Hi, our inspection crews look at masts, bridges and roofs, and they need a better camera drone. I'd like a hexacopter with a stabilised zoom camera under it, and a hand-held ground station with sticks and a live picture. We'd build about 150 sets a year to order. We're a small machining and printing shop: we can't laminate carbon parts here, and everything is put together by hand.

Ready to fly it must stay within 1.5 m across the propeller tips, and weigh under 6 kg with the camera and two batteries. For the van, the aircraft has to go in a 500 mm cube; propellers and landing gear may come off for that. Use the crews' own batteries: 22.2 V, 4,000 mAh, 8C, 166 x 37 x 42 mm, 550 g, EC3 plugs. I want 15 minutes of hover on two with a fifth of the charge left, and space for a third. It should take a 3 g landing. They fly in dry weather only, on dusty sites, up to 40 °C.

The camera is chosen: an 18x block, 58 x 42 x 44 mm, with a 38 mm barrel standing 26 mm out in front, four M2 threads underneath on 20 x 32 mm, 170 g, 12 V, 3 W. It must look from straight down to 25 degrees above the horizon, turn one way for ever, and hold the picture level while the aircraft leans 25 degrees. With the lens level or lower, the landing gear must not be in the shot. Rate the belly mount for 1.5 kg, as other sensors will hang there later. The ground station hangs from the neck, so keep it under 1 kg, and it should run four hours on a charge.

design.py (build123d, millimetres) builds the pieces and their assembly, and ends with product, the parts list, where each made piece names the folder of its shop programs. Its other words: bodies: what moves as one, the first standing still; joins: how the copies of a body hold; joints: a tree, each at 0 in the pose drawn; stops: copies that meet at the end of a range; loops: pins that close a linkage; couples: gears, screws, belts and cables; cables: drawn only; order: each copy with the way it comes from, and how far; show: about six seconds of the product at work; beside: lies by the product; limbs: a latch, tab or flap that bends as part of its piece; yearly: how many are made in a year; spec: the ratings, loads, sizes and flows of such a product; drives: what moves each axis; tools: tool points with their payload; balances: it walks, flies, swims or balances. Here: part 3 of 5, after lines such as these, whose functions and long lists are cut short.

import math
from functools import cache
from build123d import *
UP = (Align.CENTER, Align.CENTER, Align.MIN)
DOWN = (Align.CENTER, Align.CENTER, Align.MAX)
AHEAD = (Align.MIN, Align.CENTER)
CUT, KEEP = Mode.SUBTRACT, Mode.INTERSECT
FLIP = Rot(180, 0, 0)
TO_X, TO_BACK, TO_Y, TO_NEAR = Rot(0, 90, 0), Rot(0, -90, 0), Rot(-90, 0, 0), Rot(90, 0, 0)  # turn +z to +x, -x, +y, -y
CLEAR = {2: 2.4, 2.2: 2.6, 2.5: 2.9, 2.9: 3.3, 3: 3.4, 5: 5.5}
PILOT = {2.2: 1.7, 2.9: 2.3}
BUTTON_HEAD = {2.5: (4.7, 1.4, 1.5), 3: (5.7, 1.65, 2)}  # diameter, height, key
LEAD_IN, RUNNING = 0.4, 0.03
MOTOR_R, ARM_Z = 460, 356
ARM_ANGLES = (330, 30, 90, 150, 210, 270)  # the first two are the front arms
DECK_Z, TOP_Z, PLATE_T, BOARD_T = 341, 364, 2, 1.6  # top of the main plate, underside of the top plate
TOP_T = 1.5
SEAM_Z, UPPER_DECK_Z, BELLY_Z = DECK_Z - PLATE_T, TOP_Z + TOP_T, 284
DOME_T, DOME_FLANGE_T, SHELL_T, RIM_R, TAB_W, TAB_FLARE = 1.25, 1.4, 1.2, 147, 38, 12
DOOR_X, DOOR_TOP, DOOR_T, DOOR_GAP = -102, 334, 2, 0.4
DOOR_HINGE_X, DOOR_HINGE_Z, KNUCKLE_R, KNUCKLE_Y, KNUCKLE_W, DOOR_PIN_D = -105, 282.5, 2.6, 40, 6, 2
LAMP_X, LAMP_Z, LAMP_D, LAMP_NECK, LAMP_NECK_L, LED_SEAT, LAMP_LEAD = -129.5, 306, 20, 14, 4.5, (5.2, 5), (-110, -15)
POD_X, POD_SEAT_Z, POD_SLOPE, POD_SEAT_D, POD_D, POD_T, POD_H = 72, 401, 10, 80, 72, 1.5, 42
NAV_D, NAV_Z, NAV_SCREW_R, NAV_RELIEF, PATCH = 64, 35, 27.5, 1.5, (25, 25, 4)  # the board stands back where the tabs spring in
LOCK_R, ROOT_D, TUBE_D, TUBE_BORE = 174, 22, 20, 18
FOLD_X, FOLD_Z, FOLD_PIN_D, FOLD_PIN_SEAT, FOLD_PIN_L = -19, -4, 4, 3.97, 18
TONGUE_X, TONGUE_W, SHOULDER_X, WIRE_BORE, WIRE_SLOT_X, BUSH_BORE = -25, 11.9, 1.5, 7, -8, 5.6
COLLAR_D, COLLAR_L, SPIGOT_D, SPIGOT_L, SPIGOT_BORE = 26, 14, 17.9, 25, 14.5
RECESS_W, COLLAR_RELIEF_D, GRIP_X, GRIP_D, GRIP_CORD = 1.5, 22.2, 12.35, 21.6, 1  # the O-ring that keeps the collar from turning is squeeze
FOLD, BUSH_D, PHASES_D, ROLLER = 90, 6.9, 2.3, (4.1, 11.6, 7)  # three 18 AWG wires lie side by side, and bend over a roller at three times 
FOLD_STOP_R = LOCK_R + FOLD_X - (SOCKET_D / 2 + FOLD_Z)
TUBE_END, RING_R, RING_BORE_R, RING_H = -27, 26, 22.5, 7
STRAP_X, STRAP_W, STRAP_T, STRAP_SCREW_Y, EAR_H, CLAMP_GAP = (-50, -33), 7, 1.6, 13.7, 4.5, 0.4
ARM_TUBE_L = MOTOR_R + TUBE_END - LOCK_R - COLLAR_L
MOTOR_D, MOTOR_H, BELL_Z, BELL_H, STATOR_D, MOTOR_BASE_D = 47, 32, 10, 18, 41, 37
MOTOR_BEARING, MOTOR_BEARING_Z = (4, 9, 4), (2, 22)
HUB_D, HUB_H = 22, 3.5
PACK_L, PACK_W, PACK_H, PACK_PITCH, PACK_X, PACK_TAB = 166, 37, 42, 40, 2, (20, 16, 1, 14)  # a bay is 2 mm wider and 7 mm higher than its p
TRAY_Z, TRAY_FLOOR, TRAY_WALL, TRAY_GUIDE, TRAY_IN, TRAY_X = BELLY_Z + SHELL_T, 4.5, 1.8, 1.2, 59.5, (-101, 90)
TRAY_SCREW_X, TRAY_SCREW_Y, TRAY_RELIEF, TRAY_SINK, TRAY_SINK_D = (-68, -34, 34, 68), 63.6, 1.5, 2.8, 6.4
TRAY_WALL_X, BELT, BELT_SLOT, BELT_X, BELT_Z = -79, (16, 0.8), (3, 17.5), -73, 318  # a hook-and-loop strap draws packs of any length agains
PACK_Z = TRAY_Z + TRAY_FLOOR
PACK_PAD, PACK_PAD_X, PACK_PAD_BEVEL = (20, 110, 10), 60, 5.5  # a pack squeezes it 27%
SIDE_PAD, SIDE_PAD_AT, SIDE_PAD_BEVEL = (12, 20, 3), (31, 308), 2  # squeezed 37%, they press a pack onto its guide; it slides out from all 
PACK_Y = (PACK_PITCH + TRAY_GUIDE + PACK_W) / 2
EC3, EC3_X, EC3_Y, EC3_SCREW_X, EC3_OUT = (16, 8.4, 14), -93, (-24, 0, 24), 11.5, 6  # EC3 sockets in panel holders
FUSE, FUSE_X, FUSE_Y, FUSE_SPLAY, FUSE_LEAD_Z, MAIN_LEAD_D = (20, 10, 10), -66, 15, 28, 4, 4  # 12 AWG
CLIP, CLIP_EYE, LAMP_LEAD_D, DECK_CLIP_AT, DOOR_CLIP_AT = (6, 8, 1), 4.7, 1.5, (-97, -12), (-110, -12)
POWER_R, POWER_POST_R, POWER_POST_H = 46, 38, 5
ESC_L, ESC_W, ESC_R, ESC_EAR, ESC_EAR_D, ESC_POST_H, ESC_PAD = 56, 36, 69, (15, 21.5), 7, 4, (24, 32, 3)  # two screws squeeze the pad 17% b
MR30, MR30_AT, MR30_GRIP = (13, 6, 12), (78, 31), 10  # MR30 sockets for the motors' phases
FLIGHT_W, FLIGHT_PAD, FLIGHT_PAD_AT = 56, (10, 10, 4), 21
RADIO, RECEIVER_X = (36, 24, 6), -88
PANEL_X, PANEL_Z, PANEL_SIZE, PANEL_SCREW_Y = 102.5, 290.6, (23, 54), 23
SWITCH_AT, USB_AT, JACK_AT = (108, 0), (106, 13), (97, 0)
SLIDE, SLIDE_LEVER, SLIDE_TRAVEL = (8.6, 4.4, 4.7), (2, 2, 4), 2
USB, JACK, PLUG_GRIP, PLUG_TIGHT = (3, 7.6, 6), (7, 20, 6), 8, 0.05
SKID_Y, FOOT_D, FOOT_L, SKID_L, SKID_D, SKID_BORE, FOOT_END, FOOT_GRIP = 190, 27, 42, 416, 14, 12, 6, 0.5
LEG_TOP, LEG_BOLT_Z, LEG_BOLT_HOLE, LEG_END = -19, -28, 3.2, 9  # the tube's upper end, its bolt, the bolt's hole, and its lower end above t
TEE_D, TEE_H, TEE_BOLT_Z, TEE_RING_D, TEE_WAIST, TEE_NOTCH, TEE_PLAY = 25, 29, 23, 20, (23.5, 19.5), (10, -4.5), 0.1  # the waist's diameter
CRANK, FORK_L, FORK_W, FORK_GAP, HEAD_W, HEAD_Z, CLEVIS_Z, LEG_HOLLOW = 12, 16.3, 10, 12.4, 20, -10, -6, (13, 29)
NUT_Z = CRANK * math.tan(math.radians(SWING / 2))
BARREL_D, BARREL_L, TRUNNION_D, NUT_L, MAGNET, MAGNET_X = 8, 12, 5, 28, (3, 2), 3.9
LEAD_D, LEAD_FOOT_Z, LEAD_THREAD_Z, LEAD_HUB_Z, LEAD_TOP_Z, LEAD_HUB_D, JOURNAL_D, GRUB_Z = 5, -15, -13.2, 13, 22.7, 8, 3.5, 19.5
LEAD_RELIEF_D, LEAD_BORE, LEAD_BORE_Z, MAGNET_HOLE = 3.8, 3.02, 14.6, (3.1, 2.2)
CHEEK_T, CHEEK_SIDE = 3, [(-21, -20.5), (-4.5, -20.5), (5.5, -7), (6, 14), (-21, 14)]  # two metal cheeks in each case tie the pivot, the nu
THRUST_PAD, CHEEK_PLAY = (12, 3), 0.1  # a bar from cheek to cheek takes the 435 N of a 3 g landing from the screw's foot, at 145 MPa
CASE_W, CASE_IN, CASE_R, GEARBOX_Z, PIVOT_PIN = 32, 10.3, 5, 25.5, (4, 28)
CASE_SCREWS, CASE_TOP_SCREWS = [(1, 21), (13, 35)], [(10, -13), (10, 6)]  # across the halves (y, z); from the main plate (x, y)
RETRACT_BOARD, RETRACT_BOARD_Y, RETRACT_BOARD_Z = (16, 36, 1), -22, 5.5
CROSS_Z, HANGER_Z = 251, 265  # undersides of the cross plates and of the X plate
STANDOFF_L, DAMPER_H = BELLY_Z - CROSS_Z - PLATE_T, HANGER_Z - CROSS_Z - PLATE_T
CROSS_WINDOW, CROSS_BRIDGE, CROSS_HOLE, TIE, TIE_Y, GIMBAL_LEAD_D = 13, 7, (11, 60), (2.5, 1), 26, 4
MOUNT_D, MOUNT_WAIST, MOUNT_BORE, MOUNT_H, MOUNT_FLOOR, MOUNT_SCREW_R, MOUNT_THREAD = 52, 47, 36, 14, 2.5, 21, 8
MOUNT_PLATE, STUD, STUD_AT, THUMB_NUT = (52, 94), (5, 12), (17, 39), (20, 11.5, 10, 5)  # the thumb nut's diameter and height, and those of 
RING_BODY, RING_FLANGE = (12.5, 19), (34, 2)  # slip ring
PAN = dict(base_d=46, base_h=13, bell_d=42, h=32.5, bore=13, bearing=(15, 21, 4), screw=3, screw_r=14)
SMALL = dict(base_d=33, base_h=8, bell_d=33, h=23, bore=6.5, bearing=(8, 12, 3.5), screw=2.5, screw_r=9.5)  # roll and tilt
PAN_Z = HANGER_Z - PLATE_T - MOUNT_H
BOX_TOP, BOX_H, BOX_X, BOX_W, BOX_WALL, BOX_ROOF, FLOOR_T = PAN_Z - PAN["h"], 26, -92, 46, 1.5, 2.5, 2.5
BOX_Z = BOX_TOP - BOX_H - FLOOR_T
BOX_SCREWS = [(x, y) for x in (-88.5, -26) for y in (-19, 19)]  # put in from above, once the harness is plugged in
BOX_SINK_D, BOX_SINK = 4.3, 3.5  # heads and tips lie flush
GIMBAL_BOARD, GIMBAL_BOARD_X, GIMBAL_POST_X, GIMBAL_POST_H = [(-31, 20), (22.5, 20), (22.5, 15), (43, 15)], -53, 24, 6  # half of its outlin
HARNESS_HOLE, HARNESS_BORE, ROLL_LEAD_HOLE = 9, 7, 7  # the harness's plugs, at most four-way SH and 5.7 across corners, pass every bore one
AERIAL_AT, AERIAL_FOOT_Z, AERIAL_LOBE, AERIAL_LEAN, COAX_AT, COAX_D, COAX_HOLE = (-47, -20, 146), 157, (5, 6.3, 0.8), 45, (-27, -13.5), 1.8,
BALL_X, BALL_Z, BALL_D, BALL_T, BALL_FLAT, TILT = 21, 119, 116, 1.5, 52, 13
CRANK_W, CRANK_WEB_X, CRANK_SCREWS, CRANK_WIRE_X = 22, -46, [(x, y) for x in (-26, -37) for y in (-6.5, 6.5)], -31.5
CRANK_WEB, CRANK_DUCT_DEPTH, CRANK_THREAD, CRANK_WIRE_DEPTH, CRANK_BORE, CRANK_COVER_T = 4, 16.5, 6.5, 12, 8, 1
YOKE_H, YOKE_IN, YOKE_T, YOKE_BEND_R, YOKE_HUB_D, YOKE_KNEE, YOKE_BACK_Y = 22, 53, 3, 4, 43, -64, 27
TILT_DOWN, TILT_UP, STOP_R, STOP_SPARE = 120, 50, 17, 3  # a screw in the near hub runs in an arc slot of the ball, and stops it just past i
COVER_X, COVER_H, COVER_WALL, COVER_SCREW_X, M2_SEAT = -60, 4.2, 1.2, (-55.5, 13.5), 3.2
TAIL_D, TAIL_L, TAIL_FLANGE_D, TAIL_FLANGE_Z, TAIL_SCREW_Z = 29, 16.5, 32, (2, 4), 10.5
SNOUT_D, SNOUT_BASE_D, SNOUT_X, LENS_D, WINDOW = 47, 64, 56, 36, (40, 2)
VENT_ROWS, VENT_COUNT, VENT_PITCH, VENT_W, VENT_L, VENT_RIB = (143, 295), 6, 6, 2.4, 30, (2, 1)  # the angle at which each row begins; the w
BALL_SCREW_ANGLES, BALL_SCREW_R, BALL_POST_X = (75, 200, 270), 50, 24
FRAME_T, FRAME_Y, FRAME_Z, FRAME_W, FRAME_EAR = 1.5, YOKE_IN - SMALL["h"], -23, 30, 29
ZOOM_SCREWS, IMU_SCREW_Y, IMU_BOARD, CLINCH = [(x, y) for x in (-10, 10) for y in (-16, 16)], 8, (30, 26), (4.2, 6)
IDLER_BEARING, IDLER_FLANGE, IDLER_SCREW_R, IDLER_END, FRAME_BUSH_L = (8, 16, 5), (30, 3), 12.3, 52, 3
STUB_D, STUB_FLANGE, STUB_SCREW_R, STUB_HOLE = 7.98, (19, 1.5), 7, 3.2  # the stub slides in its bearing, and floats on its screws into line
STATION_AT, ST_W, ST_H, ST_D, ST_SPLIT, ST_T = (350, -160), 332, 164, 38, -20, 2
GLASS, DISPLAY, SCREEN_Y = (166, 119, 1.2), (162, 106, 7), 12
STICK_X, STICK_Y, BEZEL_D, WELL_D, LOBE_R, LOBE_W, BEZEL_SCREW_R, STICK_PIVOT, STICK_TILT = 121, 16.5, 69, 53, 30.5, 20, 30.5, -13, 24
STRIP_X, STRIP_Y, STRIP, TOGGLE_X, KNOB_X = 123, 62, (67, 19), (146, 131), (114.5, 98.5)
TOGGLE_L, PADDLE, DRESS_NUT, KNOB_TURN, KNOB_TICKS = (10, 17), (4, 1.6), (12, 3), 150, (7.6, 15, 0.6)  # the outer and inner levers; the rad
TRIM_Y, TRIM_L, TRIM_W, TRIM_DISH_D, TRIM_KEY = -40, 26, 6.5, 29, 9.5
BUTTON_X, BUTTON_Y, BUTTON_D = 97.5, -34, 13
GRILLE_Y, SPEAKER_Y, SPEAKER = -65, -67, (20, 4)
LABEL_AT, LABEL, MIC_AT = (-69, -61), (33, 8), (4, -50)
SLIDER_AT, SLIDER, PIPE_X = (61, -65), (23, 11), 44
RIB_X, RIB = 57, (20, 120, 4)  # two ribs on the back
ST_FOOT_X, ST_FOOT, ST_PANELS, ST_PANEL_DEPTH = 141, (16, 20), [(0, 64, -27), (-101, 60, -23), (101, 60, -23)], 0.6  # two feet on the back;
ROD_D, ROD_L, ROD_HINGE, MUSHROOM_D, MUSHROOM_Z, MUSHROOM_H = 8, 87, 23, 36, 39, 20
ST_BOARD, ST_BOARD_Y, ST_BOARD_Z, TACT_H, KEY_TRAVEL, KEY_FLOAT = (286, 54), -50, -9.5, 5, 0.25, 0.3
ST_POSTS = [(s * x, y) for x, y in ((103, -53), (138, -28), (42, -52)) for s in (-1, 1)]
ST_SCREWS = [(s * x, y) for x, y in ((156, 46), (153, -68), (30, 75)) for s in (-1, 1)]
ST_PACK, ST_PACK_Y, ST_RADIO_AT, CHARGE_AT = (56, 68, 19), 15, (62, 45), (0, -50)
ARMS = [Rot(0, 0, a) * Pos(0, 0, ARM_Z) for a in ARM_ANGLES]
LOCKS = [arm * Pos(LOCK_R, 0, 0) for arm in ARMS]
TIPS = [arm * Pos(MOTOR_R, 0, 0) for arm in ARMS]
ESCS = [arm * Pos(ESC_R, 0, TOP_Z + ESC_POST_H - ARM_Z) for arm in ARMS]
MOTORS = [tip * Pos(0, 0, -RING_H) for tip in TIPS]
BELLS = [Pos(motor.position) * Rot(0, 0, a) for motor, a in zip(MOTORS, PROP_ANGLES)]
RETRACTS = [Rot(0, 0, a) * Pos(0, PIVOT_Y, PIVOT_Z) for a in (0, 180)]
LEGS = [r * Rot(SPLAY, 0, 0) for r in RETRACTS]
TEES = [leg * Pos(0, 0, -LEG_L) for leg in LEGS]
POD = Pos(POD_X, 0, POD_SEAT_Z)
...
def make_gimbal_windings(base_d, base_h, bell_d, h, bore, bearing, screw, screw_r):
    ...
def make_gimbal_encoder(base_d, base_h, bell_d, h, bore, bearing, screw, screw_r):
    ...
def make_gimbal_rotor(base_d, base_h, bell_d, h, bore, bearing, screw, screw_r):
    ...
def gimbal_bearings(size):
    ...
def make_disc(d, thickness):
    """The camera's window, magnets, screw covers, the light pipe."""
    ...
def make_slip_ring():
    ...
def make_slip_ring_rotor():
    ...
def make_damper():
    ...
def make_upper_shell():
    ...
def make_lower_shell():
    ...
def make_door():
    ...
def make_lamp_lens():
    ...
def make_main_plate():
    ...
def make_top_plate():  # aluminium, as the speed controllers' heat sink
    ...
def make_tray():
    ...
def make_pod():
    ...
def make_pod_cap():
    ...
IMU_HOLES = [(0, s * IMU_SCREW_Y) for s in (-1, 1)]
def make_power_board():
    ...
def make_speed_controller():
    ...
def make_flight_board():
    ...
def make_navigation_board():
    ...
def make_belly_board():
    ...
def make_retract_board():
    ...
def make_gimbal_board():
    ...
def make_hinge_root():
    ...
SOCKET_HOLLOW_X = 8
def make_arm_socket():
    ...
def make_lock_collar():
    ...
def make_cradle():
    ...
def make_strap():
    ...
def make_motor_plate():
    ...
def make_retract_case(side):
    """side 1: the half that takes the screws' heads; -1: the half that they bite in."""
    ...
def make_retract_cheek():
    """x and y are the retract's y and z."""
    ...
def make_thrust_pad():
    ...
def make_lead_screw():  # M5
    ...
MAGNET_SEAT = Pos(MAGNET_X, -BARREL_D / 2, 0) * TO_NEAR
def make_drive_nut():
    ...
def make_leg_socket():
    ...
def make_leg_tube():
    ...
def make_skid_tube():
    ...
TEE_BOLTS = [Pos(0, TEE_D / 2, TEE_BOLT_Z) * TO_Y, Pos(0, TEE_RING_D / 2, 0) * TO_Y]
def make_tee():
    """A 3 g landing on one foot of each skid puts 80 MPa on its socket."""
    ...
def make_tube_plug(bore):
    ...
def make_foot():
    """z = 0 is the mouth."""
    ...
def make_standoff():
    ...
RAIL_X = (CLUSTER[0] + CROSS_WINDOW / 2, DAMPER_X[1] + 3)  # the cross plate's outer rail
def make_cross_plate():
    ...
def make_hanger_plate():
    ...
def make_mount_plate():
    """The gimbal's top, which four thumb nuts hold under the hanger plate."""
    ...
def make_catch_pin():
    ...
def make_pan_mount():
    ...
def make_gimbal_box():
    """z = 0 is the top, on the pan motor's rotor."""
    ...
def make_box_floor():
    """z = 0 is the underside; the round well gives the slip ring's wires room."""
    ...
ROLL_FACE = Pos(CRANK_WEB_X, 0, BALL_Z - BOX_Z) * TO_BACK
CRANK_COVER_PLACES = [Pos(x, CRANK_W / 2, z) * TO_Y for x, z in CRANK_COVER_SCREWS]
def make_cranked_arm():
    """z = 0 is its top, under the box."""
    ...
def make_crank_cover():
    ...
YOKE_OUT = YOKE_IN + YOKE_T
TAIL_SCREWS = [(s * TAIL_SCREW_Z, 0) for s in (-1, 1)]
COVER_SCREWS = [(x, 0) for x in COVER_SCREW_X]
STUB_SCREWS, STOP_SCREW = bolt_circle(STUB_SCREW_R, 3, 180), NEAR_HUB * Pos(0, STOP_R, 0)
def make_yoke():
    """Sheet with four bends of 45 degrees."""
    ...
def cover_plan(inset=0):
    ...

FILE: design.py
def make_yoke_cover():
    """Hollow over the screws' heads and the harness."""
    with BuildPart() as cover:
        extrude(cover_plan(), COVER_H)
        extrude(cover_plan(COVER_WALL), COVER_H - COVER_WALL, mode=CUT)
        posts(spots(COVER_SCREWS, COVER_H), 7, COVER_H)
        drill(spots(COVER_SCREWS, COVER_H), CLEAR[2], COVER_H)
        drill(spots(COVER_SCREWS, COVER_H), 4.4, COVER_H - M2_SEAT)
    return cover.part


def make_tail_cap():
    r, (low, high) = TAIL_D / 2, TAIL_FLANGE_Z
    with BuildPart() as cap:
        turned([(r - 1.5, 0), (r, 0), (r, low), (TAIL_FLANGE_D / 2, low), (TAIL_FLANGE_D / 2, high), (r, high), (r, TAIL_L), (0, TAIL_L), (0, TAIL_L - 1.5), (r - 1.5, TAIL_L - 1.5)])
        fillet(cap.edges().sort_by(Axis.Z)[-1], 2)
        posts(spots(TAIL_SCREWS, TAIL_L - 1), 7, TAIL_L - 1)
        drill(spots(TAIL_SCREWS, TAIL_L), CLEAR[2], TAIL_L)
        drill(spots(TAIL_SCREWS, TAIL_L), 4.4, TAIL_L - M2_SEAT)
    return cap.part


STUB_L = YOKE_OUT - IDLER_END + IDLER_BEARING[2] + 1
STUB_TURNED = [(STUB_FLANGE[0] / 2, STUB_FLANGE[1]), (STUB_FLANGE[0] / 2, 0), (STUB_D / 2, 0), (STUB_D / 2, LEAD_IN - STUB_L), (STUB_D / 2 - LEAD_IN, -STUB_L)]


def make_stub_axle():
    with BuildPart() as stub:
        turned([(0, STUB_FLANGE[1]), *STUB_TURNED, (0, -STUB_L)])
        drill(spots(STUB_SCREWS, STUB_FLANGE[1]), STUB_HOLE, STUB_FLANGE[1])
    return stub.part


IDLER_L = IDLER_END - FRAME_Y
IDLER_TURNED = [(IDLER_FLANGE[0] / 2, 0), (IDLER_FLANGE[0] / 2, IDLER_FLANGE[1]), (9.5, IDLER_FLANGE[1]), (9.5, IDLER_L - LEAD_IN), (9.5 - LEAD_IN, IDLER_L)]
IDLER_BORE = [(IDLER_BEARING[1] / 2 + 0.3, IDLER_L), (IDLER_BEARING[1] / 2 - 0.005, IDLER_L - 0.3), (IDLER_BEARING[1] / 2 - 0.005, IDLER_L - IDLER_BEARING[2]), (7, IDLER_L - IDLER_BEARING[2]), (7, 0)]


def make_idler_hub():
    with BuildPart() as hub:
        turned(IDLER_TURNED + IDLER_BORE)
        drill(spots(IDLER_SCREWS, IDLER_FLANGE[1]), CLEAR[2.2], IDLER_FLANGE[1])
    return hub.part


def make_camera_frame():
    inside, base = FRAME_Y - FRAME_T, FRAME_Z - FRAME_T
    with BuildPart() as frame:
        with BuildSketch(Plane.YZ) as section:
            add(outline([(-FRAME_Y, FRAME_W / 2), (-FRAME_Y, base), (FRAME_Y, base), (FRAME_Y, FRAME_W / 2), (inside, FRAME_W / 2), (inside, FRAME_Z), (-inside, FRAME_Z), (-inside, FRAME_W / 2)]))
            fillet(section.vertices().group_by(Axis.Y)[1], FRAME_T)
            fillet(section.vertices().group_by(Axis.Y)[0], 2 * FRAME_T)
        extrude(amount=FRAME_W / 2, both=True)
        with BuildSketch(Plane.XZ.offset(-FRAME_Y)):
            SlotOverall(2 * FRAME_EAR, 12)
        extrude(amount=FRAME_T)
        cheeks = [Pos(0, FRAME_Y, 0) * TO_Y, Pos(0, -FRAME_Y, 0) * TO_NEAR]
        drill(each(cheeks, spots(SMALL_SCREWS)), CLEAR[2.5], FRAME_T)  # the near four let the key through
        drill(cheeks, HARNESS_HOLE, FRAME_T)
        drill(BALL_POSTS, PILOT[2.9], FRAME_T)
        drill(each(cheeks[1:], spots(IDLER_SCREWS)), PILOT[2.2], FRAME_T)
        drill(spots(ZOOM_SCREWS, FRAME_Z), CLEAR[2], FRAME_T)
        drill(spots(IMU_HOLES, FRAME_Z), CLINCH[0], FRAME_T)
    return frame.part


@cache
def ball_skin(wall=0):
    foot = math.sqrt(BALL_D ** 2 - SNOUT_BASE_D ** 2) / 2
    flare = (SNOUT_BASE_D - SNOUT_D) / 2 / (SNOUT_X - foot)
    with BuildPart() as ball:
        with Locations(Rot(0, 180, 0) * TO_Y):
            Sphere(BALL_D / 2 - wall)
        block((-BALL_D, SNOUT_X - wall), both(BALL_FLAT - wall), both(BALL_D), KEEP)
        with Locations(Pos(SNOUT_X - wall, 0, 0) * TO_X * Rot(0, 0, 90)):
            Cone(SNOUT_D / 2 - wall / 2 + 10 * flare, SNOUT_D / 2 - wall / 2, 10, align=DOWN)
    return ball.part


def round_the_ball(count, lead=0):
    """Places on the ball's seam for both rows of vents or ribs."""
    return [Rot(0, lead - start - k * VENT_PITCH, 0) * Pos(BALL_D / 2 - 2, 0, 0) for start in VENT_ROWS for k in range(count)]


def make_ball_half(side):
    """side 1: the far half, screwed to the camera frame, with the lip and the screws' wells; -1: the near half."""
    glass_d, glass_t = WINDOW
    with BuildPart() as ribs:
        with Locations(*round_the_ball(VENT_COUNT + 1, VENT_PITCH / 2)):
            Box(8, VENT_L, VENT_RIB[0])
        add(ball_skin(-VENT_RIB[1]), mode=KEEP)
    with BuildPart() as half:
        add(ball_skin())
        add(ribs.part)
        add(ball_skin(BALL_T), mode=CUT)
        turned([(0, SNOUT_X - 0.5), (glass_d / 2 + 2.5, SNOUT_X - 0.5), (glass_d / 2 + 2.5, SNOUT_X - 5), (0, SNOUT_X - 5)], Axis.X)
        block(both(BALL_D), (0, side * BALL_D), both(BALL_D), KEEP)
        if side > 0:
            with BuildPart(mode=Mode.PRIVATE) as inner:
                posts([place * Pos(0, 0, BALL_FLAT) for place in BALL_SCREWS], 8.6, BALL_FLAT)
                posts([place * Pos(0, 0, BALL_FLAT - FRAME_Y) for place in BALL_POSTS], 8.6, BALL_FLAT - FRAME_Y)
                add(ball_skin(BALL_T / 2), mode=KEEP)
            add(inner.part)
            with BuildSketch(Plane.XZ) as lip:
                Circle(BALL_D / 2 - BALL_T - 0.25)
                Circle(BALL_D / 2 - BALL_T - 1.4, mode=CUT)
                with Locations((SNOUT_X - 12, 0)):
                    Rectangle(20, BALL_D, align=AHEAD, mode=CUT)
                with Locations(*(polar(BALL_SCREW_R + 4, a) for a in BALL_SCREW_ANGLES)):
                    Circle(5, mode=CUT)
            extrude(amount=2)
            with BuildSketch(Plane.XZ):
                Circle(BALL_D / 2 - BALL_T / 2)
                Circle(BALL_D / 2 - BALL_T - 1.4, mode=CUT)
                with Locations((SNOUT_X - 12, 0)):
                    Rectangle(20, BALL_D, align=AHEAD, mode=CUT)
            extrude(amount=-2)
            drill([place * Pos(0, 0, BALL_FLAT) for place in BALL_SCREWS + BALL_POSTS], 6.2, BALL_FLAT - 2.5)
            drill([place * Pos(0, 0, 3) for place in BALL_SCREWS + BALL_POSTS], CLEAR[2.9], 3)
            drill([Pos(0, BALL_FLAT, 0) * TO_Y], SMALL["base_d"] + 1.5, BALL_T)
        else:
            with BuildPart(mode=Mode.PRIVATE) as inner:
                posts(BALL_SCREWS, 7, BALL_FLAT)
                add(ball_skin(BALL_T / 2), mode=KEEP)
            add(inner.part)
            drill(BALL_SCREWS, PILOT[2.9], 9)
            drill([Pos(0, -BALL_FLAT, 0) * TO_NEAR], 19.4, BALL_T)
            with BuildSketch(Plane.XZ.offset(BALL_FLAT)) as stop:
                with BuildLine(mode=Mode.PRIVATE):
                    arc = CenterArc((0, 0), STOP_R, 90 - TILT_UP - STOP_SPARE, TILT_UP + TILT_DOWN + 2 * STOP_SPARE)
                SlotArc(arc, 3.2)
            extrude(stop.sketch, -BALL_T, mode=CUT)
        turned([(0, SNOUT_X), (LENS_D / 2 + 1, SNOUT_X), (LENS_D / 2, SNOUT_X - 1.4), (glass_d / 2 + 0.4, SNOUT_X - 1.4), (glass_d / 2 + 0.4, SNOUT_X - 1.6 - glass_t), (LENS_D / 2, SNOUT_X - 1.6 - glass_t), (LENS_D / 2, SNOUT_X - 6), (0, SNOUT_X - 6)], Axis.X, CUT)
        with Locations(*round_the_ball(VENT_COUNT)):
            Box(7, VENT_L, VENT_W, mode=CUT)
    return half.part


# Ground station
@cache
def station_skin(wall=0):
    with BuildPart() as case:
        with BuildSketch():
            RectangleRounded(ST_W - 2 * wall, ST_H - 2 * wall, 9 - wall)
        extrude(amount=-ST_D)
        for plane, length, radius in ((Plane.XZ, ST_W, 13), (Plane.YZ, ST_H, 4)):
            with BuildSketch(plane):
                with Locations((0, -ST_D / 2)):
                    RectangleRounded(length - 2 * wall, ST_D - 2 * wall, radius - wall)
            extrude(amount=ST_W, both=True, mode=KEEP)
    return case.part


@cache
def stick_well(play=0):
    with BuildSketch() as well:
        with PolarLocations(0, 2, angular_range=180):
            Rectangle(2 * LOBE_R + 4, LOBE_W + 2 * play)
        Circle(LOBE_R + play, mode=KEEP)
        Circle(WELL_D / 2 + play)
        fillet(well.vertices(), 1.2)
    return well.sketch


@cache
def trim_cross(grow=0):
    with BuildSketch() as cross:
        with PolarLocations(0, 2, angular_range=180):
            RectangleRounded(TRIM_L + 2 * grow, TRIM_W + 2 * grow, 1.5 + grow)
    return cross.sketch

def make_station_front():
    with BuildPart() as inner:
        posts(spots(ST_SCREWS), 7, -ST_SPLIT)
        posts(spots(ST_POSTS), 6, -ST_BOARD_Z)
        with Locations((0, SCREEN_Y)):
            Box(GLASS[0] + 4, GLASS[1] + 4, GLASS[2] + ST_T, align=DOWN)
        add(station_skin(ST_T / 2), mode=KEEP)
    with BuildPart() as front:
        add(station_skin())
        block(both(ST_W), both(ST_H), (ST_SPLIT, 1), KEEP)
        add(station_skin(ST_T), mode=CUT)
        with BuildSketch(Plane.XY.offset(ST_SPLIT)):  # lip
            RectangleRounded(ST_W - ST_T - 0.2, ST_H - ST_T - 0.2, 8)
            RectangleRounded(ST_W - 2 * ST_T, ST_H - 2 * ST_T, 9 - ST_T, mode=CUT)
        extrude(amount=-1.5)
        add(inner.part)
        with BuildSketch():
            with Locations((0, SCREEN_Y)):
                RectangleRounded(GLASS[0] + 1, GLASS[1] + 1, 3.5)
        extrude(amount=-GLASS[2], mode=CUT)
        with BuildSketch():
            with Locations(*TRIMS):
                Circle(TRIM_DISH_D / 2)
            with Locations(*((s * STRIP_X, STRIP_Y) for s in (-1, 1))):
                RectangleRounded(*STRIP, 3)
            with Locations(LABEL_AT):
                RectangleRounded(*LABEL, 1)
        extrude(amount=-0.5, mode=CUT)
        with BuildSketch():
            with Locations((0, SCREEN_Y)):
                Rectangle(DISPLAY[0] + 0.6, DISPLAY[1] + 0.6)
            with Locations(*STICKS):
                add(stick_well(0.2))
            with Locations(*TRIMS):
                add(trim_cross(0.25))
            with Locations(*BUTTONS):
                Circle(BUTTON_D / 2 + 0.25)
            with Locations(SLIDER_AT):
                SlotOverall(*SLIDER)
            with Locations(*((x, GRILLE_Y) for x, _ in TRIMS)), GridLocations(2.1, 2.1, 5, 6):
                Circle(0.65)
        extrude(amount=-ST_T - GLASS[2], mode=CUT)
        for points, d in ((TOGGLES, 6.2), (KNOBS, 7.2), (EYES, CLEAR[3]), (flat(each(spots(STICKS), spots(BEZEL_SCREWS))), CLEAR[2.5]), ([(PIPE_X, SLIDER_AT[1])], 2.1), ([MIC_AT], 1.2)):
            drill(spots(points), d, ST_T + GLASS[2])
        tick_r, ticks, tick_d = KNOB_TICKS
        drill(each(spots(KNOBS), spots([polar(tick_r, 90 + KNOB_TURN * (2 * k / (ticks - 1) - 1)) for k in range(ticks)])), tick_d, 0.8)
        drill(spots(ST_SCREWS, ST_SPLIT, FLIP), PILOT[2.9], 9)
        drill(spots(ST_POSTS, ST_BOARD_Z, FLIP), PILOT[2.2], 6.5)
    return front.part


def make_station_back():
    with BuildPart() as inner:
        posts(spots(ST_SCREWS, ST_SPLIT), 9, ST_D)
        with BuildSketch(Plane.XY.offset(-ST_D)):  # the pack's pocket
            with Locations((0, ST_PACK_Y)):
                Rectangle(ST_PACK[0] + 4, ST_PACK[1] + 4)
                Rectangle(ST_PACK[0] + 0.6, ST_PACK[1] + 0.6, mode=CUT)
        extrude(amount=10)
        add(station_skin(ST_T / 2 + 0.2), mode=KEEP)
    with BuildPart() as back:
        add(station_skin())
        add(station_skin(ST_T), mode=CUT)
        block(both(ST_W), both(ST_H), (-ST_D - 1, ST_SPLIT), KEEP)
        add(inner.part)
        for x, (width, length) in ((RIB_X, RIB[:2]), (ST_FOOT_X, ST_FOOT)):
            with BuildSketch(Plane.XZ.offset(ST_H / 2 - 4)):
                with Locations((-x, -ST_D), (x, -ST_D)):
                    Trapezoid(width, RIB[2], 50, rotation=180, align=(Align.CENTER, Align.MIN))
            extrude(amount=-length)
        for x, width, front in ST_PANELS:
            block((x - width / 2, x + width / 2), (-ST_H / 2, ST_PANEL_DEPTH - ST_H / 2), (-ST_D, front), CUT)
        with BuildSketch(Plane.XY.offset(ST_SPLIT)):  # rebate for the lip
            RectangleRounded(ST_W - ST_T + 0.1, ST_H - ST_T + 0.1, 8.1)
            RectangleRounded(ST_W - 2 * ST_T - 0.3, ST_H - 2 * ST_T - 0.3, 9 - ST_T, mode=CUT)
        extrude(amount=-1.7, mode=CUT)
        drill(spots(ST_SCREWS, ST_SPLIT), CLEAR[2.9], 3)
        drill(spots(ST_SCREWS, ST_SPLIT - 2.5), 6.2, ST_D)
        drill([START, ROD, MUSHROOM, GEAR_SWITCH, CHARGE], 6.2, ST_T)
    return back.part


def make_bezel():
    with BuildPart() as bezel:
        with BuildSketch():
            Circle(BEZEL_D / 2)
            add(stick_well(0.2), mode=CUT)
        extrude(amount=PLATE_T)
        drill(spots(BEZEL_SCREWS, PLATE_T), CLEAR[2.5], PLATE_T)
    return bezel.part


KEY_Z, KEY_FLANGE_Z = ST_BOARD_Z + TACT_H, -ST_T - KEY_FLOAT


def make_trim_pad():
    with BuildPart() as pad:
        extrude(Pos(0, 0, KEY_FLANGE_Z) * trim_cross(), 2.5 - KEY_FLANGE_Z)
        chamfer(pad.edges().group_by(Axis.Z)[-1], 0.6)
        extrude(Pos(0, 0, KEY_FLANGE_Z) * trim_cross(1.3), -1)
        posts(spots(bolt_circle(TRIM_KEY, 4, 0), KEY_FLANGE_Z), 3, KEY_FLANGE_Z - KEY_Z)
    return pad.part


def make_button():
    with BuildPart() as button:
        turned([(0, KEY_Z), (1.5, KEY_Z), (1.5, KEY_FLANGE_Z - 1), (BUTTON_D / 2 + 1.2, KEY_FLANGE_Z - 1), (BUTTON_D / 2 + 1.2, KEY_FLANGE_Z), (BUTTON_D / 2, KEY_FLANGE_Z), (BUTTON_D / 2, 1), (BUTTON_D / 2 - 0.6, 1.6), (0, 1.6)])
    return button.part


def make_slider():
    length, width = SLIDER[0] - SLIDE_TRAVEL - 1, SLIDER[1] - 0.6
    with BuildPart() as slider:
        with BuildSketch(Plane.XY.offset(KEY_FLANGE_Z)):
            SlotOverall(length, width)
        extrude(amount=1.5 - KEY_FLANGE_Z)
        with BuildSketch(Plane.XY.offset(KEY_FLANGE_Z)):
            SlotOverall(length + 7, width + 3)
        extrude(amount=-1)
        with Locations((-length / 4, 0, 1.5)), GridLocations(1.8, 0, 4, 1):
            Box(0.8, 6, 0.8, mode=CUT)  # grip
        block(both(SLIDE_LEVER[0] / 2 + 0.1), both(SLIDE_LEVER[1] / 2 + 0.2), (-5, ST_BOARD_Z + SLIDE[2] + SLIDE_LEVER[2]), CUT)
    return slider.part


def make_display():
    with BuildPart() as display:
        with BuildSketch():
            RectangleRounded(*GLASS[:2], 3)
        extrude(amount=-GLASS[2])
        Box(*DISPLAY, align=DOWN)
    return display.part


def make_stick_frame():
    with BuildPart() as frame:
        extrude(Pos(0, 0, -ST_T) * stick_well(), ST_T + PLATE_T + 0.6)
        with BuildSketch(Plane.XY.offset(-ST_T)):
            RectangleRounded(WELL_D, WELL_D, 4)
            add(stick_well())
        extrude(amount=-24)
        turned([(0, 3), (WELL_D / 2 - 1.5, 3), (WELL_D / 2 - 4, -7), (0, -7)], mode=CUT)
        block(both(18), both(12), (-25, 0), CUT)
        with Locations((0, 0, -7)), PolarLocations(20.3, 4):
            Box(3, 0.6, 0.6, mode=CUT)  # ticks
        drill([Pos(22, 0, STICK_PIVOT) * TO_X], 4.06, 44)
        drill(spots(BEZEL_SCREWS, -ST_T), 2.5, 6)
    return frame.part


def make_stick_rocker():
    with BuildPart() as rocker:
        turned([(0, -21.9), (2, -21.9), (2, -17.5), (11, -17.5), (11, 17.5), (2, 17.5), (2, 21.9), (0, 21.9)], Axis.X)
        block(both(9), both(4), (-6, 12), CUT)
        drill([Pos(0, 8, 0) * TO_Y], 3.06, 16)
    return rocker.part


def make_stick():
    with BuildPart() as stick:
        turned([(0, -3.5), (3.5, -3.5), (3.5, 6), (1.6, 10), (1.6, 22), (4, 24), (4, 30), (3.4, 30.5), (4, 31), (4, 38), (4.5, 40), (0, 39)])
        with Locations((0, 0, 24)), PolarLocations(4, 16):
            Cylinder(0.3, 13, align=UP, mode=CUT)  # flutes
        with Locations((0, 0, 38.4)), PolarLocations(3.5, 8):
            Box(3, 1.2, 2, align=UP, mode=CUT)  # crown
        posts([Pos(0, 7.9, 0) * TO_Y], 3, 15.8)
    return stick.part


def make_toggle_body():
    """z = 0 is the panel's back, as for the other panel parts."""
    with BuildPart() as body:
        Box(7.9, 13.2, 9.7, align=DOWN)
        Cylinder(3, 7, align=UP)
        with Locations((0, 0, -9.7)), GridLocations(0, 4.7, 1, 3):
            Box(2, 0.8, 4.2, align=DOWN)
        drill([Pos(0, 0, 7)], 4.2, 4.5)
    return body.part


@cache
def make_toggle_lever(length):
    width, thick = PADDLE
    with BuildPart() as lever:
        Sphere(2.05)
        with BuildSketch(Plane.XZ):
            add(outline([(-1, 0), (1, 0), (1, 3.5), (width / 2, length), (-width / 2, length), (-1, 3.5)]))
        extrude(amount=thick / 2, both=True)
    return lever.part


def make_dress_nut():
    d, height = DRESS_NUT
    with BuildPart() as nut:
        turned([(3, 0), (d / 2, 0), (d / 2, 1), (d / 2 - 1.5, height), (3, height)])
        with Locations((0, 0, height)):
            Box(d, 1, 0.8, align=DOWN, mode=CUT)  # for the pin spanner
    return nut.part


def make_potentiometer():
    with BuildPart() as body:
        Box(10, 12, 7, align=DOWN)
        Cylinder(3.5, 5, align=UP)
        with Locations((0, -4, -7)), GridLocations(2.5, 0, 3, 1):
            Box(0.8, 0.4, 3.5, align=DOWN)
        drill([Pos(0, 0, 5)], 6.06, 9)
    return body.part


def make_potentiometer_shaft():
    with BuildPart() as shaft:
        posts([Pos(0, 0, 15)], 6, 18.9)
        block(both(3), (1.5, 3), (7, 15), CUT)
    return shaft.part


def make_knob():
    with BuildPart() as knob:
        turned([(0, 5.3), (6.3, 5.3), (6.3, 7.5), (5.2, 8.5), (4.8, 17), (4, 18), (0, 18)])
        with PolarLocations(5.3, 12), Locations((0, 0, 9)):
            Cylinder(0.6, 9, align=UP, mode=CUT)
        with BuildSketch(Plane.XY.offset(15)):
            Circle(3)
            with Locations((0, 4.5)):
                Rectangle(6, 6, mode=CUT)
        extrude(amount=-8, mode=CUT)
        drill([Pos(0, 0, 7)], 6, 2)
    return knob.part


def make_start_button():
    with BuildPart() as body:
        turned([(0, -12), (4.5, -12), (4.5, 0), (3, 0), (3, 8), (2.03, 8), (2.03, 5), (2.4, 5), (2.4, 2), (0, 2)])
    return body.part


def make_charging_socket():
    with BuildPart() as socket:
        turned([(0, -10), (4, -10), (4, 0), (3, 0), (3, 5), (1.9, 5), (1.9, -4), (0.65, -4), (0.65, 3.5), (0, 3.5)])
    return socket.part


def make_start_plunger():
    with BuildPart() as plunger:
        posts([Pos(0, 0, 13)], 4, 9.5)
        posts([Pos(0, 0, 4.95)], 4.7, 1.45)
    return plunger.part


def make_eye():
    with BuildPart() as eye:
        turned([(0, -6), (1.5, -6), (1.5, 0), (4, 0), (3.6, 1.5), (2, 3), (0, 3)])
        with Locations(Pos(0, 0, 6.2) * TO_X):
            Torus(3.6, 1.1)
    return eye.part


def aerial_foot():
    turned([(0, -7), (3, -7), (3, 0), (4.7, 0), (4.7, 8), (4.2, 8.5), (4.5, 9), (4.5, 16), (0, 16)])


def make_rod_foot():
    with BuildPart() as foot:
        aerial_foot()
        with BuildSketch(Plane.XZ):
            with Locations((0, ROD_HINGE - 4)):
                SlotCenterToCenter(8, 6, 90)
            with Locations((0, ROD_HINGE)):
                Circle(1.03, mode=CUT)
        extrude(amount=1.7, both=True)
    return foot.part


def make_rod():
    """Along +x from its knuckle."""
    with BuildPart() as rod:
        turned([(0, -4), (ROD_D / 2 + 0.4, -4), (ROD_D / 2 + 0.4, 10), (ROD_D / 2, 10), (ROD_D / 2 - 0.2, ROD_L - 1), (ROD_D / 2 - 1.2, ROD_L), (0, ROD_L)], Axis.X)
        block((-4, 3.3), both(1.75), both(5), CUT)
        posts([Pos(0, 2, 0) * TO_Y], 2, 4)
    return rod.part


def make_mushroom():
    top = MUSHROOM_Z + MUSHROOM_H
    with BuildPart() as aerial:
        aerial_foot()
        turned([(0, 16), (4, 16), (4, 18), (4.7, 18.5), (4.7, MUSHROOM_Z - 4), (6, MUSHROOM_Z - 3), (6, MUSHROOM_Z), (MUSHROOM_D / 2, MUSHROOM_Z), (MUSHROOM_D / 2 - 2.5, top), (0, top)])
        fillet([e for e in aerial.edges().filter_by(GeomType.CIRCLE) if e.radius > 10], 3.5)
    return aerial.part


def make_speaker():
    d, depth = SPEAKER
    with BuildPart() as speaker:
        turned([(0, -1.2), (d / 2 - 1.6, -0.5), (d / 2 - 1.6, 0), (d / 2, 0), (d / 2, -1), (7.3, -2.5), (5, -2.5), (5, -depth), (0, -depth)])
    return speaker.part


def make_tact_switch():
    with BuildPart() as switch:
        Box(6, 6, 3.5, align=UP)
        drill([Pos(0, 0, 3.5)], 3.6, 1)
        drill([Pos(0, 0, 3)], 4.4, 0.5 + KEY_TRAVEL)
    return switch.part


def make_tact_plunger():
    with BuildPart() as plunger:
        turned([(0, 2.5), (2.15, 2.5), (2.15, 3), (1.75, 3), (1.75, TACT_H), (0, TACT_H)])
    return plunger.part


# Where the inner units sit
FORWARD = [1 if a > 180 else -1 for a in ARM_ANGLES]  # the side of each arm that looks to the front
PHASE_SOCKETS = [arm * Pos(MR30_AT[0], side * MR30_AT[1], DECK_Z + MR30[1] / 2 - ARM_Z) * TO_X * Rot(0, 0, 90) for arm, side in zip(ARMS, FORWARD)]
POWER_Z, FLIGHT_Z = DECK_Z + POWER_POST_H, UPPER_DECK_Z + FLIGHT_PAD[2]
PACK_SOCKETS = spots([(EC3_X, y) for y in EC3_Y], DECK_Z + EC3[2] - EC3_OUT, FLIP)
PACK_PLUGS = [socket * Pos(0, 0, EC3[2]) for socket in PACK_SOCKETS[::2]]
FUSES = [Pos(FUSE_X, s * FUSE_Y, DECK_Z) * Rot(0, 0, -s * FUSE_SPLAY) for s in (-1, 0, 1)]
LAMP_CLIPS = [Pos(*DECK_CLIP_AT, DECK_Z), Pos(*DOOR_CLIP_AT, BELLY_Z + DOOR_T) * Rot(0, 0, 90)]
LEAD_TIE = Pos(sum(RAIL_X) / 2, TIE_Y, CROSS_Z)
POWER_SWITCH = Pos(*SWITCH_AT, PANEL_Z) * Rot(0, 0, 90) * FLIP
GIMBAL_JACK = Pos(*JACK_AT, PANEL_Z) * FLIP
LAMP = Pos(LAMP_X, 0, LAMP_Z) * TO_BACK
SCREW_AXES = [r * Pos(0, -CRANK, 0) for r in RETRACTS]
CHEEKS = [Plane.YZ.offset(x).location for x in (-CASE_IN - CHEEK_T, CASE_IN)]
GEAR_MOTORS = [axis * Pos(0, 0, GEARBOX_Z) * Rot(0, 180, 0) for axis in SCREW_AXES]
PAN_MOTOR, BOX_FLOOR = Pos(0, 0, PAN_Z) * FLIP, Pos(0, 0, BOX_Z)
ROLL_MOTOR, TILT_AT = BOX_FLOOR * ROLL_FACE, Pos(0, YOKE_IN, 0) * TO_NEAR
SMALL_MOTORS = [ROLL_MOTOR, ROLL * TILT_AT]
GIMBAL_BOARD_Z = BOX_TOP - BOX_ROOF - GIMBAL_POST_H
IDLER = BALL * Pos(0, -FRAME_Y, 0) * TO_NEAR
IDLER_SEAT = IDLER * Pos(0, 0, IDLER_L - IDLER_BEARING[2])
CHEEK = BALL * Pos(0, FRAME_Y - FRAME_T, 0) * TO_NEAR
IMU = BALL * Pos(0, 0, FRAME_Z - CLINCH[1]) * FLIP
STICK_FRAMES = each([STATION], spots(STICKS))
STICK_PIVOTS = each([STATION], spots(STICKS, STICK_PIVOT))
TOGGLE_BODIES = each([STATION], [*spots(TOGGLES, -ST_T), GEAR_SWITCH * Pos(0, 0, -ST_T)])
LEVERS = [body * Pos(0, 0, 4.6) for body in TOGGLE_BODIES]
POTS = each([STATION], spots(KNOBS, -ST_T))
STATION_SWITCH = STATION * Pos(*SLIDER_AT, ST_BOARD_Z)
ST_RADIOS = each([STATION], spots([(s * ST_RADIO_AT[0], ST_RADIO_AT[1]) for s in (-1, 1)], ST_T - ST_D))
HEX_NUT, LOCK_NUT, CAP, BUTTON, TAPPING = make_nut, make_lock_nut, make_cap_screw, make_button_screw, make_tapping_screw

if __name__ == "__main__":
    motor_base, motor_windings, motor_ring, motor_bell = make_motor_base(), make_motor_windings(), make_motor_ring(), make_motor_bell()
    root, socket, collar, cradle, strap, motor_plate = make_hinge_root(), make_arm_socket(), make_lock_collar(), make_cradle(), make_strap(), make_motor_plate()
    propeller_ccw, propeller_cw, speed_controller = make_propeller(1), make_propeller(-1), make_speed_controller()
    retract_case, retract_cover, retract_cheek, thrust_pad, retract_board = make_retract_case(-1), make_retract_case(1), make_retract_cheek(), make_thrust_pad(), make_retract_board()
    pack_pad, fold_buffer, stud, thumb_nut = make_pack_pad(PACK_PAD, PACK_PAD_BEVEL), make_fold_buffer(), make_stud(*STUD), make_thumb_nut()
    gear_motor, gear_motor_shaft, lead_screw, grub_screw, drive_nut, magnet = make_gear_motor(), make_gear_motor_shaft(), make_lead_screw(), make_set_screw(2.5, 3), make_drive_nut(), make_disc(*MAGNET)
    leg_socket, leg_tube, tee, skid_tube, foot = make_leg_socket(), make_leg_tube(), make_tee(), make_skid_tube(), make_foot()
    pack, pack_socket, standoff, cross_plate, damper, catch_pin, yoke_cover = make_pack(), make_pack_socket(), make_standoff(), make_cross_plate(), make_damper(), make_catch_pin(), make_yoke_cover()
    stator, windings, encoder, rotor = make_gimbal_stator(**SMALL), make_gimbal_windings(**SMALL), make_gimbal_encoder(**SMALL), make_gimbal_rotor(**SMALL)
    slide_switch, slide_lever, tact_switch, tact_plunger, speaker, eye = make_slide_switch(), make_slide_lever(), make_tact_switch(), make_tact_plunger(), make_speaker(), make_eye()
    stick_frame, stick_rocker, stick, bezel, trim_pad, button = make_stick_frame(), make_stick_rocker(), make_stick(), make_bezel(), make_trim_pad(), make_button()
    toggle_body, dress_nut, potentiometer, potentiometer_shaft, knob = make_toggle_body(), make_dress_nut(), make_potentiometer(), make_potentiometer_shaft(), make_knob()

    assembly = Compound(children=[
        Pos(0, 0, SEAM_Z) * make_main_plate(),  # Main plate-1
        Pos(0, 0, TOP_Z) * make_top_plate(),  # Top plate-1
        Location() * make_upper_shell(),  # Upper shell-1
        Location() * make_lower_shell(),  # Lower shell-1
        *[place * CAP(2, 8) for place in spots(RIM_SCREWS, DECK_Z + DOME_FLANGE_T)],  # Rim screw
        *[place * LOCK_NUT(2) for place in spots(RIM_SCREWS, SEAM_Z - SHELL_T, FLIP)],  # Rim nut
        Location() * make_tray(),  # Pack tray-1
        *[place * TAPPING(2.9, 9.5) for place in spots(TRAY_SCREWS, DECK_Z)],  # Tray screw
        *[place * pack for place in spots([(PACK_X, -PACK_Y), (PACK_X, PACK_Y)], PACK_Z)],  # Flight pack
        Pos(0, 0, BELT_Z) * make_pack_strap(),  # Pack strap-1
        *[place * pack_pad for place in spots([(-PACK_PAD_X, 0), (PACK_PAD_X, 0)], SEAM_Z)],  # Pack pad
        *[Pos(x, y, SIDE_PAD_AT[1]) * turn * make_pack_pad(SIDE_PAD, SIDE_PAD_BEVEL) for x in both(SIDE_PAD_AT[0]) for y, turn in zip(both(TRAY_IN), (TO_NEAR, TO_Y))],  # Pack side pad
        *[place * pack_socket for place in PACK_SOCKETS],  # Pack socket
        *[place * BUTTON(2.5, 6) for place in spots(EC3_SCREWS, SEAM_Z, FLIP)],  # Socket screw
        *[place * make_plug(*EC3, 1, PLUG_GRIP) for place in PACK_PLUGS],  # Pack plug
        *[place * make_pad(*FUSE) for place in FUSES],  # Pack fuse
        Location() * make_door(),  # Door-1
        *[Pos(DOOR_HINGE_X, s * (KNUCKLE_Y + KNUCKLE_W), DOOR_HINGE_Z) * Rot(s * 90, 0, 0) * make_pin(DOOR_PIN_D, 12) for s in (-1, 1)],  # Door pin
        LAMP * make_lamp_lens(),  # Lamp lens-1
        LAMP * Pos(0, 0, -LAMP_NECK_L - 1) * make_led(),  # Status lamp-1
        *[place * make_cable_clip() for place in LAMP_CLIPS],  # Cable clip
        Pos(0, 0, POWER_Z) * make_power_board(),  # Power board-1
        *[place * make_sleeve(3.2, 6, POWER_POST_H) for place in spots(POWER_POSTS, DECK_Z)],  # Board spacer
        *[place * BUTTON(3, 14) for place in spots(POWER_POSTS, SEAM_Z, FLIP)],  # Power board screw
        *[place * LOCK_NUT(3) for place in spots(POWER_POSTS, POWER_Z + BOARD_T)],  # Power board nut
        *[place * make_sleeve(3, CLINCH[0], ESC_POST_H) for place in each(ESCS, spots(ESC_HOLES, -ESC_POST_H))],  # Controller standoff
        *[place * Pos(ESC_EAR[0], 0, TOP_T - ESC_POST_H) * make_pad(*ESC_PAD) for place in ESCS],  # Controller pad
        *[place * speed_controller for place in ESCS],  # Speed controller
        *[place * BUTTON(3, 5) for place in each(ESCS, spots(ESC_HOLES, BOARD_T))],  # Controller screw
        *[place * make_socket(*MR30, 1) for place in PHASE_SOCKETS],  # Phase socket
        *[place * Pos(0, 0, MR30[2]) * make_plug(*MR30, 1, MR30_GRIP) for place in PHASE_SOCKETS],  # Phase plug
        *[place * make_pad(*FLIGHT_PAD) for place in spots([(a * FLIGHT_PAD_AT, b * FLIGHT_PAD_AT) for a in (-1, 1) for b in (-1, 1)], UPPER_DECK_Z)],  # Flight board pad
        Pos(0, 0, FLIGHT_Z) * make_flight_board(),  # Flight board-1
        Pos(RECEIVER_X, 0, UPPER_DECK_Z) * Rot(0, 0, 90) * make_pad(*RADIO),  # Receiver-1
        Pos(PANEL_X, 0, PANEL_Z + BOARD_T) * FLIP * make_belly_board(),  # Belly board-1
        *[place * TAPPING(2.2, 6.5) for place in spots(PANEL_SCREWS, PANEL_Z + BOARD_T)],  # Belly board screw
        *[place * slide_switch for place in (POWER_SWITCH, STATION_SWITCH)],  # Power switch
        *[place * slide_lever for place in (POWER_SWITCH, STATION_SWITCH)],  # Power switch lever
        Pos(*USB_AT, PANEL_Z) * FLIP * make_socket(*USB, 0.4),  # USB socket-1
        GIMBAL_JACK * make_socket(*JACK, 1),  # Gimbal socket-1
        GIMBAL_JACK * Pos(0, 0, JACK[2]) * make_plug(*JACK, 1, PLUG_GRIP),  # Gimbal plug-1
        POD * make_pod(),  # Antenna pod-1
        *[place * TAPPING(2.9, 9.5) for place in each([POD * POD_TILT], spots(POD_SCREWS, -DOME_T, FLIP))],  # Pod screw
        POD * Pos(0, 0, POD_H) * make_pod_cap(),  # Pod cap-1
        POD * Pos(0, 0, NAV_Z) * make_navigation_board(),  # Navigation board-1
        *[place * TAPPING(2.2, 6.5) for place in each([POD], spots(NAV_SCREWS, NAV_Z + BOARD_T))],  # Navigation board screw
        POD * Pos(0, 0, NAV_Z + BOARD_T) * make_pad(*PATCH),  # Patch aerial-1

        *[lock * root for lock in LOCKS],  # Hinge root
        *[place * BUTTON(2.5, 8) for place in each(LOCKS, spots(ROOT_FOOT_SCREWS, SEAM_Z - ARM_Z, FLIP))],  # Root foot screw
        *[place * BUTTON(2.5, 6) for place in each(LOCKS, spots(ROOT_TOP_SCREWS, UPPER_DECK_Z - ARM_Z))],  # Root top screw
        *[lock * Pos(FOLD_X, -FOLD_PIN_L / 2, FOLD_Z) * TO_Y * make_pin(FOLD_PIN_D, FOLD_PIN_L) for lock in LOCKS],  # Fold pin
        *[lock * Pos(FOLD_X, -ROLLER[2] / 2, FOLD_Z) * TO_Y * make_sleeve(*ROLLER) for lock in LOCKS],  # Fold roller
        *[arm * Pos(FOLD_STOP_R, 0, SEAM_Z - ARM_Z) * fold_buffer for arm in ARMS],  # Fold buffer
        *[lock * socket for lock in LOCKS],  # Arm socket
        *[lock * Pos(WIRE_SLOT_X, 0, 0) * TO_X * make_sleeve(BUSH_BORE, BUSH_D, SOCKET_HOLLOW_X - WIRE_SLOT_X) for lock in LOCKS],  # Arm cable bush
        *[lock * collar for lock in LOCKS],  # Lock collar
        *[lock * Pos(GRIP_X, 0, 0) * TO_X * make_o_ring(TUBE_D, GRIP_CORD) for lock in LOCKS],  # Collar friction ring
        *[lock * Pos(COLLAR_L, 0, 0) * TO_X * make_sleeve(TUBE_BORE, TUBE_D, ARM_TUBE_L) for lock in LOCKS],  # Arm tube
        *[tip * cradle for tip in TIPS[:2]],  # Front cradle
        *[tip * cradle for tip in TIPS[2:]],  # Cradle
        *[place * strap for place in each(TIPS[:2], spots([(x, 0) for x in STRAP_X]))],  # Front strap
        *[place * strap for place in each(TIPS[2:], spots([(x, 0) for x in STRAP_X]))],  # Strap
        *[place * CAP(2.5, 16) for place in each(TIPS, spots(STRAP_SCREWS, CLAMP_GAP + EAR_H))],  # Strap screw
        *[place * LOCK_NUT(2.5) for place in each(TIPS, spots(STRAP_SCREWS, -RING_H, FLIP))],  # Strap nut
        *[motor * motor_plate for motor in MOTORS],  # Motor plate
        *[place * CAP(2.5, 8) for place in each(MOTORS, spots(LUGS, -PLATE_T, FLIP))],  # Motor plate screw
        *[place * BUTTON(3, 6) for place in each(MOTORS, spots(MOTOR_SCREWS, -PLATE_T, FLIP))],  # Motor screw
        *[motor * motor_base for motor in MOTORS],  # Motor base
        *[motor * motor_windings for motor in MOTORS],  # Motor windings
        *[motor * Pos(0, 0, z) * make_sleeve(*MOTOR_BEARING) for motor in MOTORS for z in MOTOR_BEARING_Z],  # Motor bearing
        *[bell * motor_ring for bell in BELLS],  # Motor magnet ring
        *[bell * motor_bell for bell in BELLS],  # Motor bell
        *[bell * Pos(0, 0, MOTOR_H) * propeller_ccw for bell in BELLS[::2]],  # Propeller B
        *[bell * Pos(0, 0, MOTOR_H) * propeller_cw for bell in BELLS[1::2]],  # Propeller A

        *[place * CAP(3, 8) for place in each(BELLS, spots(PROP_SCREWS, MOTOR_H + HUB_H))],  # Propeller screw

        *[retract * retract_case for retract in RETRACTS],  # Retract case
        *[retract * retract_cover for retract in RETRACTS],  # Retract cover
        *[place * retract_cheek for place in each(RETRACTS, CHEEKS)],  # Retract cheek
        *[retract * Pos(4, y, z) * TO_X * TAPPING(2.9, 13) for retract in RETRACTS for y, z in CASE_SCREWS],  # Retract case screw
        *[place * TAPPING(2.9, 9.5) for place in spots(RETRACT_SCREWS, DECK_Z)],  # Retract screw
        *[retract * Pos(0, RETRACT_BOARD_Y, RETRACT_BOARD_Z) * TO_Y * retract_board for retract in RETRACTS],  # Retract board
        *[place * gear_motor for place in GEAR_MOTORS],  # Gear motor
        *[place * gear_motor_shaft for place in GEAR_MOTORS],  # Gear motor shaft
        *[axis * lead_screw for axis in SCREW_AXES],  # Lead screw
        *[axis * Pos(0, 0, LEAD_FOOT_Z - THRUST_PAD[1] / 2) * thrust_pad for axis in SCREW_AXES],  # Thrust pad
        *[axis * Pos(0, LEAD_HUB_D / 2, GRUB_Z) * TO_Y * grub_screw for axis in SCREW_AXES],  # Grub screw
        *[axis * Pos(0, 0, NUT_Z) * drive_nut for axis in SCREW_AXES],  # Drive nut
        *[axis * Pos(0, 0, NUT_Z) * MAGNET_SEAT * Pos(0, 0, -MAGNET_HOLE[1]) * magnet for axis in SCREW_AXES],  # Limit magnet
        *[retract * Pos(-PIVOT_PIN[1] / 2, 0, 0) * TO_X * make_pin(*PIVOT_PIN) for retract in RETRACTS],  # Leg pivot pin
        *[leg * leg_socket for leg in LEGS],  # Leg socket
        *[leg * leg_tube for leg in LEGS],  # Leg tube
        *[leg * Pos(TUBE_D / 2, 0, LEG_BOLT_Z) * TO_X * BUTTON(3, 25) for leg in LEGS],  # Leg bolt
        *[leg * Pos(-TUBE_D / 2, 0, LEG_BOLT_Z) * TO_BACK * LOCK_NUT(3) for leg in LEGS],  # Leg nut
        *[place * tee for place in TEES],  # Skid tee
        *[place * TEE_BOLTS[0] * BUTTON(3, 30) for place in TEES],  # Tee bolt
        *[place * TEE_BOLTS[1] * BUTTON(3, 25) for place in TEES],  # Skid bolt
        *[place * LOCK_NUT(3) for place in each(TEES, [Rot(0, 0, 180) * bolt for bolt in TEE_BOLTS])],  # Tee nut
        *[place * skid_tube for place in TEES],  # Skid tube
        *[place * Pos(0, 0, TEE_BOLT_Z) * make_tube_plug(TUBE_BORE) for place in TEES],  # Leg plug
        *[place * TO_X * make_tube_plug(SKID_BORE) for place in TEES],  # Skid plug
        *[place * turn * Pos(0, 0, SKID_L / 2 - FOOT_L) * foot for place in TEES for turn in (TO_X, TO_BACK)],  # Foot

        *[place * standoff for place in spots(STANDOFFS, CROSS_Z + PLATE_T)],  # Standoff
        *[place * BUTTON(3, 8) for place in spots(STANDOFFS, PACK_Z - TRAY_SINK)],  # Standoff top screw
        *[place * make_disc(TRAY_SINK_D - 0.2, 1) for place in spots(STANDOFFS, PACK_Z - TRAY_SINK + BUTTON_HEAD[3][1])],  # Screw cover
        *[place * BUTTON(3, 8) for place in spots(STANDOFFS, CROSS_Z, FLIP)],  # Standoff foot screw
        *[Pos(0, 0, CROSS_Z) * Rot(0, 0, a) * cross_plate for a in (0, 180)],  # Cross plate
        LEAD_TIE * make_cable_tie(RAIL_X[1] - RAIL_X[0]),  # Cable tie-1
        *[place * damper for place in spots(DAMPERS, HANGER_Z - DAMPER_H / 2)],  # Damper
        Pos(0, 0, HANGER_Z) * make_hanger_plate(),  # Hanger plate-1
        *[place * stud for place in spots(STUDS, HANGER_Z + PLATE_T, FLIP)],  # Hanger stud
        Pos(0, 0, HANGER_Z - PLATE_T) * make_mount_plate(),  # Mount plate-1
        *[place * thumb_nut for place in spots(STUDS, HANGER_Z - PLATE_T, FLIP)],  # Thumb nut
        *[place * catch_pin for place in spots(CATCHES, HANGER_Z)],  # Catch pin
        *[place * BUTTON(2.5, 8) for place in spots(CATCHES, HANGER_Z + PLATE_T)],  # Catch pin screw
        Pos(0, 0, PAN_Z) * make_pan_mount(),  # Pan mount-1
        *[place * BUTTON(3, 8) for place in spots(MOUNT_SCREWS, HANGER_Z)],  # Pan mount screw
        Pos(0, 0, PAN_Z + MOUNT_FLOOR) * make_slip_ring(),  # Slip ring-1
        Pos(0, 0, PAN_Z + MOUNT_FLOOR) * make_slip_ring_rotor(),  # Slip ring rotor-1
        *[place * BUTTON(3, 8) for place in spots(PAN_SCREWS, PAN_Z + MOUNT_FLOOR + RING_FLANGE[1])],  # Pan stator screw
        PAN_MOTOR * make_gimbal_stator(**PAN),  # Pan stator-1
        PAN_MOTOR * make_gimbal_windings(**PAN),  # Pan windings-1
        PAN_MOTOR * make_gimbal_encoder(**PAN),  # Pan encoder-1
        *[PAN_MOTOR * place * make_sleeve(*PAN["bearing"]) for place in gimbal_bearings(PAN)],  # Pan bearing
        PAN_MOTOR * make_gimbal_rotor(**PAN),  # Pan rotor-1
        Pos(0, 0, BOX_TOP) * make_gimbal_box(),  # Gimbal box-1
        *[place * BUTTON(3, 6) for place in spots(PAN_SCREWS, BOX_TOP - BOX_ROOF, FLIP)],  # Pan rotor screw
        Pos(GIMBAL_BOARD_X, 0, GIMBAL_BOARD_Z) * FLIP * make_gimbal_board(),  # Gimbal board-1
        *[place * CAP(2, 6) for place in spots(GIMBAL_POSTS, GIMBAL_BOARD_Z - BOARD_T, FLIP)],  # Gimbal board screw
        BOX_FLOOR * make_box_floor(),  # Box floor-1
        *[place * CAP(2, 25) for place in spots(BOX_SCREWS, BOX_TOP - BOX_SINK)],  # Box floor screw
        BOX_FLOOR * Pos(-66, 0, FLOOR_T) * make_pad(*RADIO),  # Video transmitter-1
        Pos(*AERIAL_AT) * make_video_aerial(),  # Video aerial-1
        BOX_FLOOR * Pos(*COAX_AT) * make_sleeve(COAX_HOLE - 1.5, COAX_HOLE - 0.1, FLOOR_T),  # Aerial lead sleeve-1
        BOX_FLOOR * make_cranked_arm(),  # Cranked arm-1
        BOX_FLOOR * Pos(CRANK_WIRE_X, 0, FLOOR_T) * FLIP * make_sleeve(HARNESS_BORE, HARNESS_HOLE - 0.2, CRANK_WIRE_DEPTH),  # Gimbal cable bush-1
        ROLL_MOTOR * Pos(*ROLL_LEAD, 0) * FLIP * make_sleeve(BUSH_BORE, BUSH_D, CRANK_WEB),  # Roll lead sleeve-1
        *[place * BUTTON(2.5, 8) for place in spots(CRANK_SCREWS, BOX_Z + FLOOR_T)],  # Cranked arm screw
        BOX_FLOOR * Pos(0, CRANK_W / 2 + CRANK_COVER_T, 0) * TO_NEAR * make_crank_cover(),  # Arm cover-1
        *[BOX_FLOOR * place * Pos(0, 0, CRANK_COVER_T) * CAP(2, 6) for place in CRANK_COVER_PLACES],  # Arm cover screw
        *[place * stator for place in SMALL_MOTORS],  # Gimbal stator
        *[place * windings for place in SMALL_MOTORS],  # Gimbal windings
        *[place * encoder for place in SMALL_MOTORS],  # Gimbal encoder
        *[place * make_sleeve(*SMALL["bearing"]) for place in each(SMALL_MOTORS, gimbal_bearings(SMALL))],  # Gimbal bearing
        *[place * rotor for place in (ROLL_MOTOR, BALL * TILT_AT)],  # Gimbal rotor
        *[place * BUTTON(2.5, 8) for place in each([ROLL_MOTOR], spots(SMALL_SCREWS, -CRANK_WEB, FLIP))],  # Roll stator screw
        ROLL * make_yoke(),  # Yoke-1
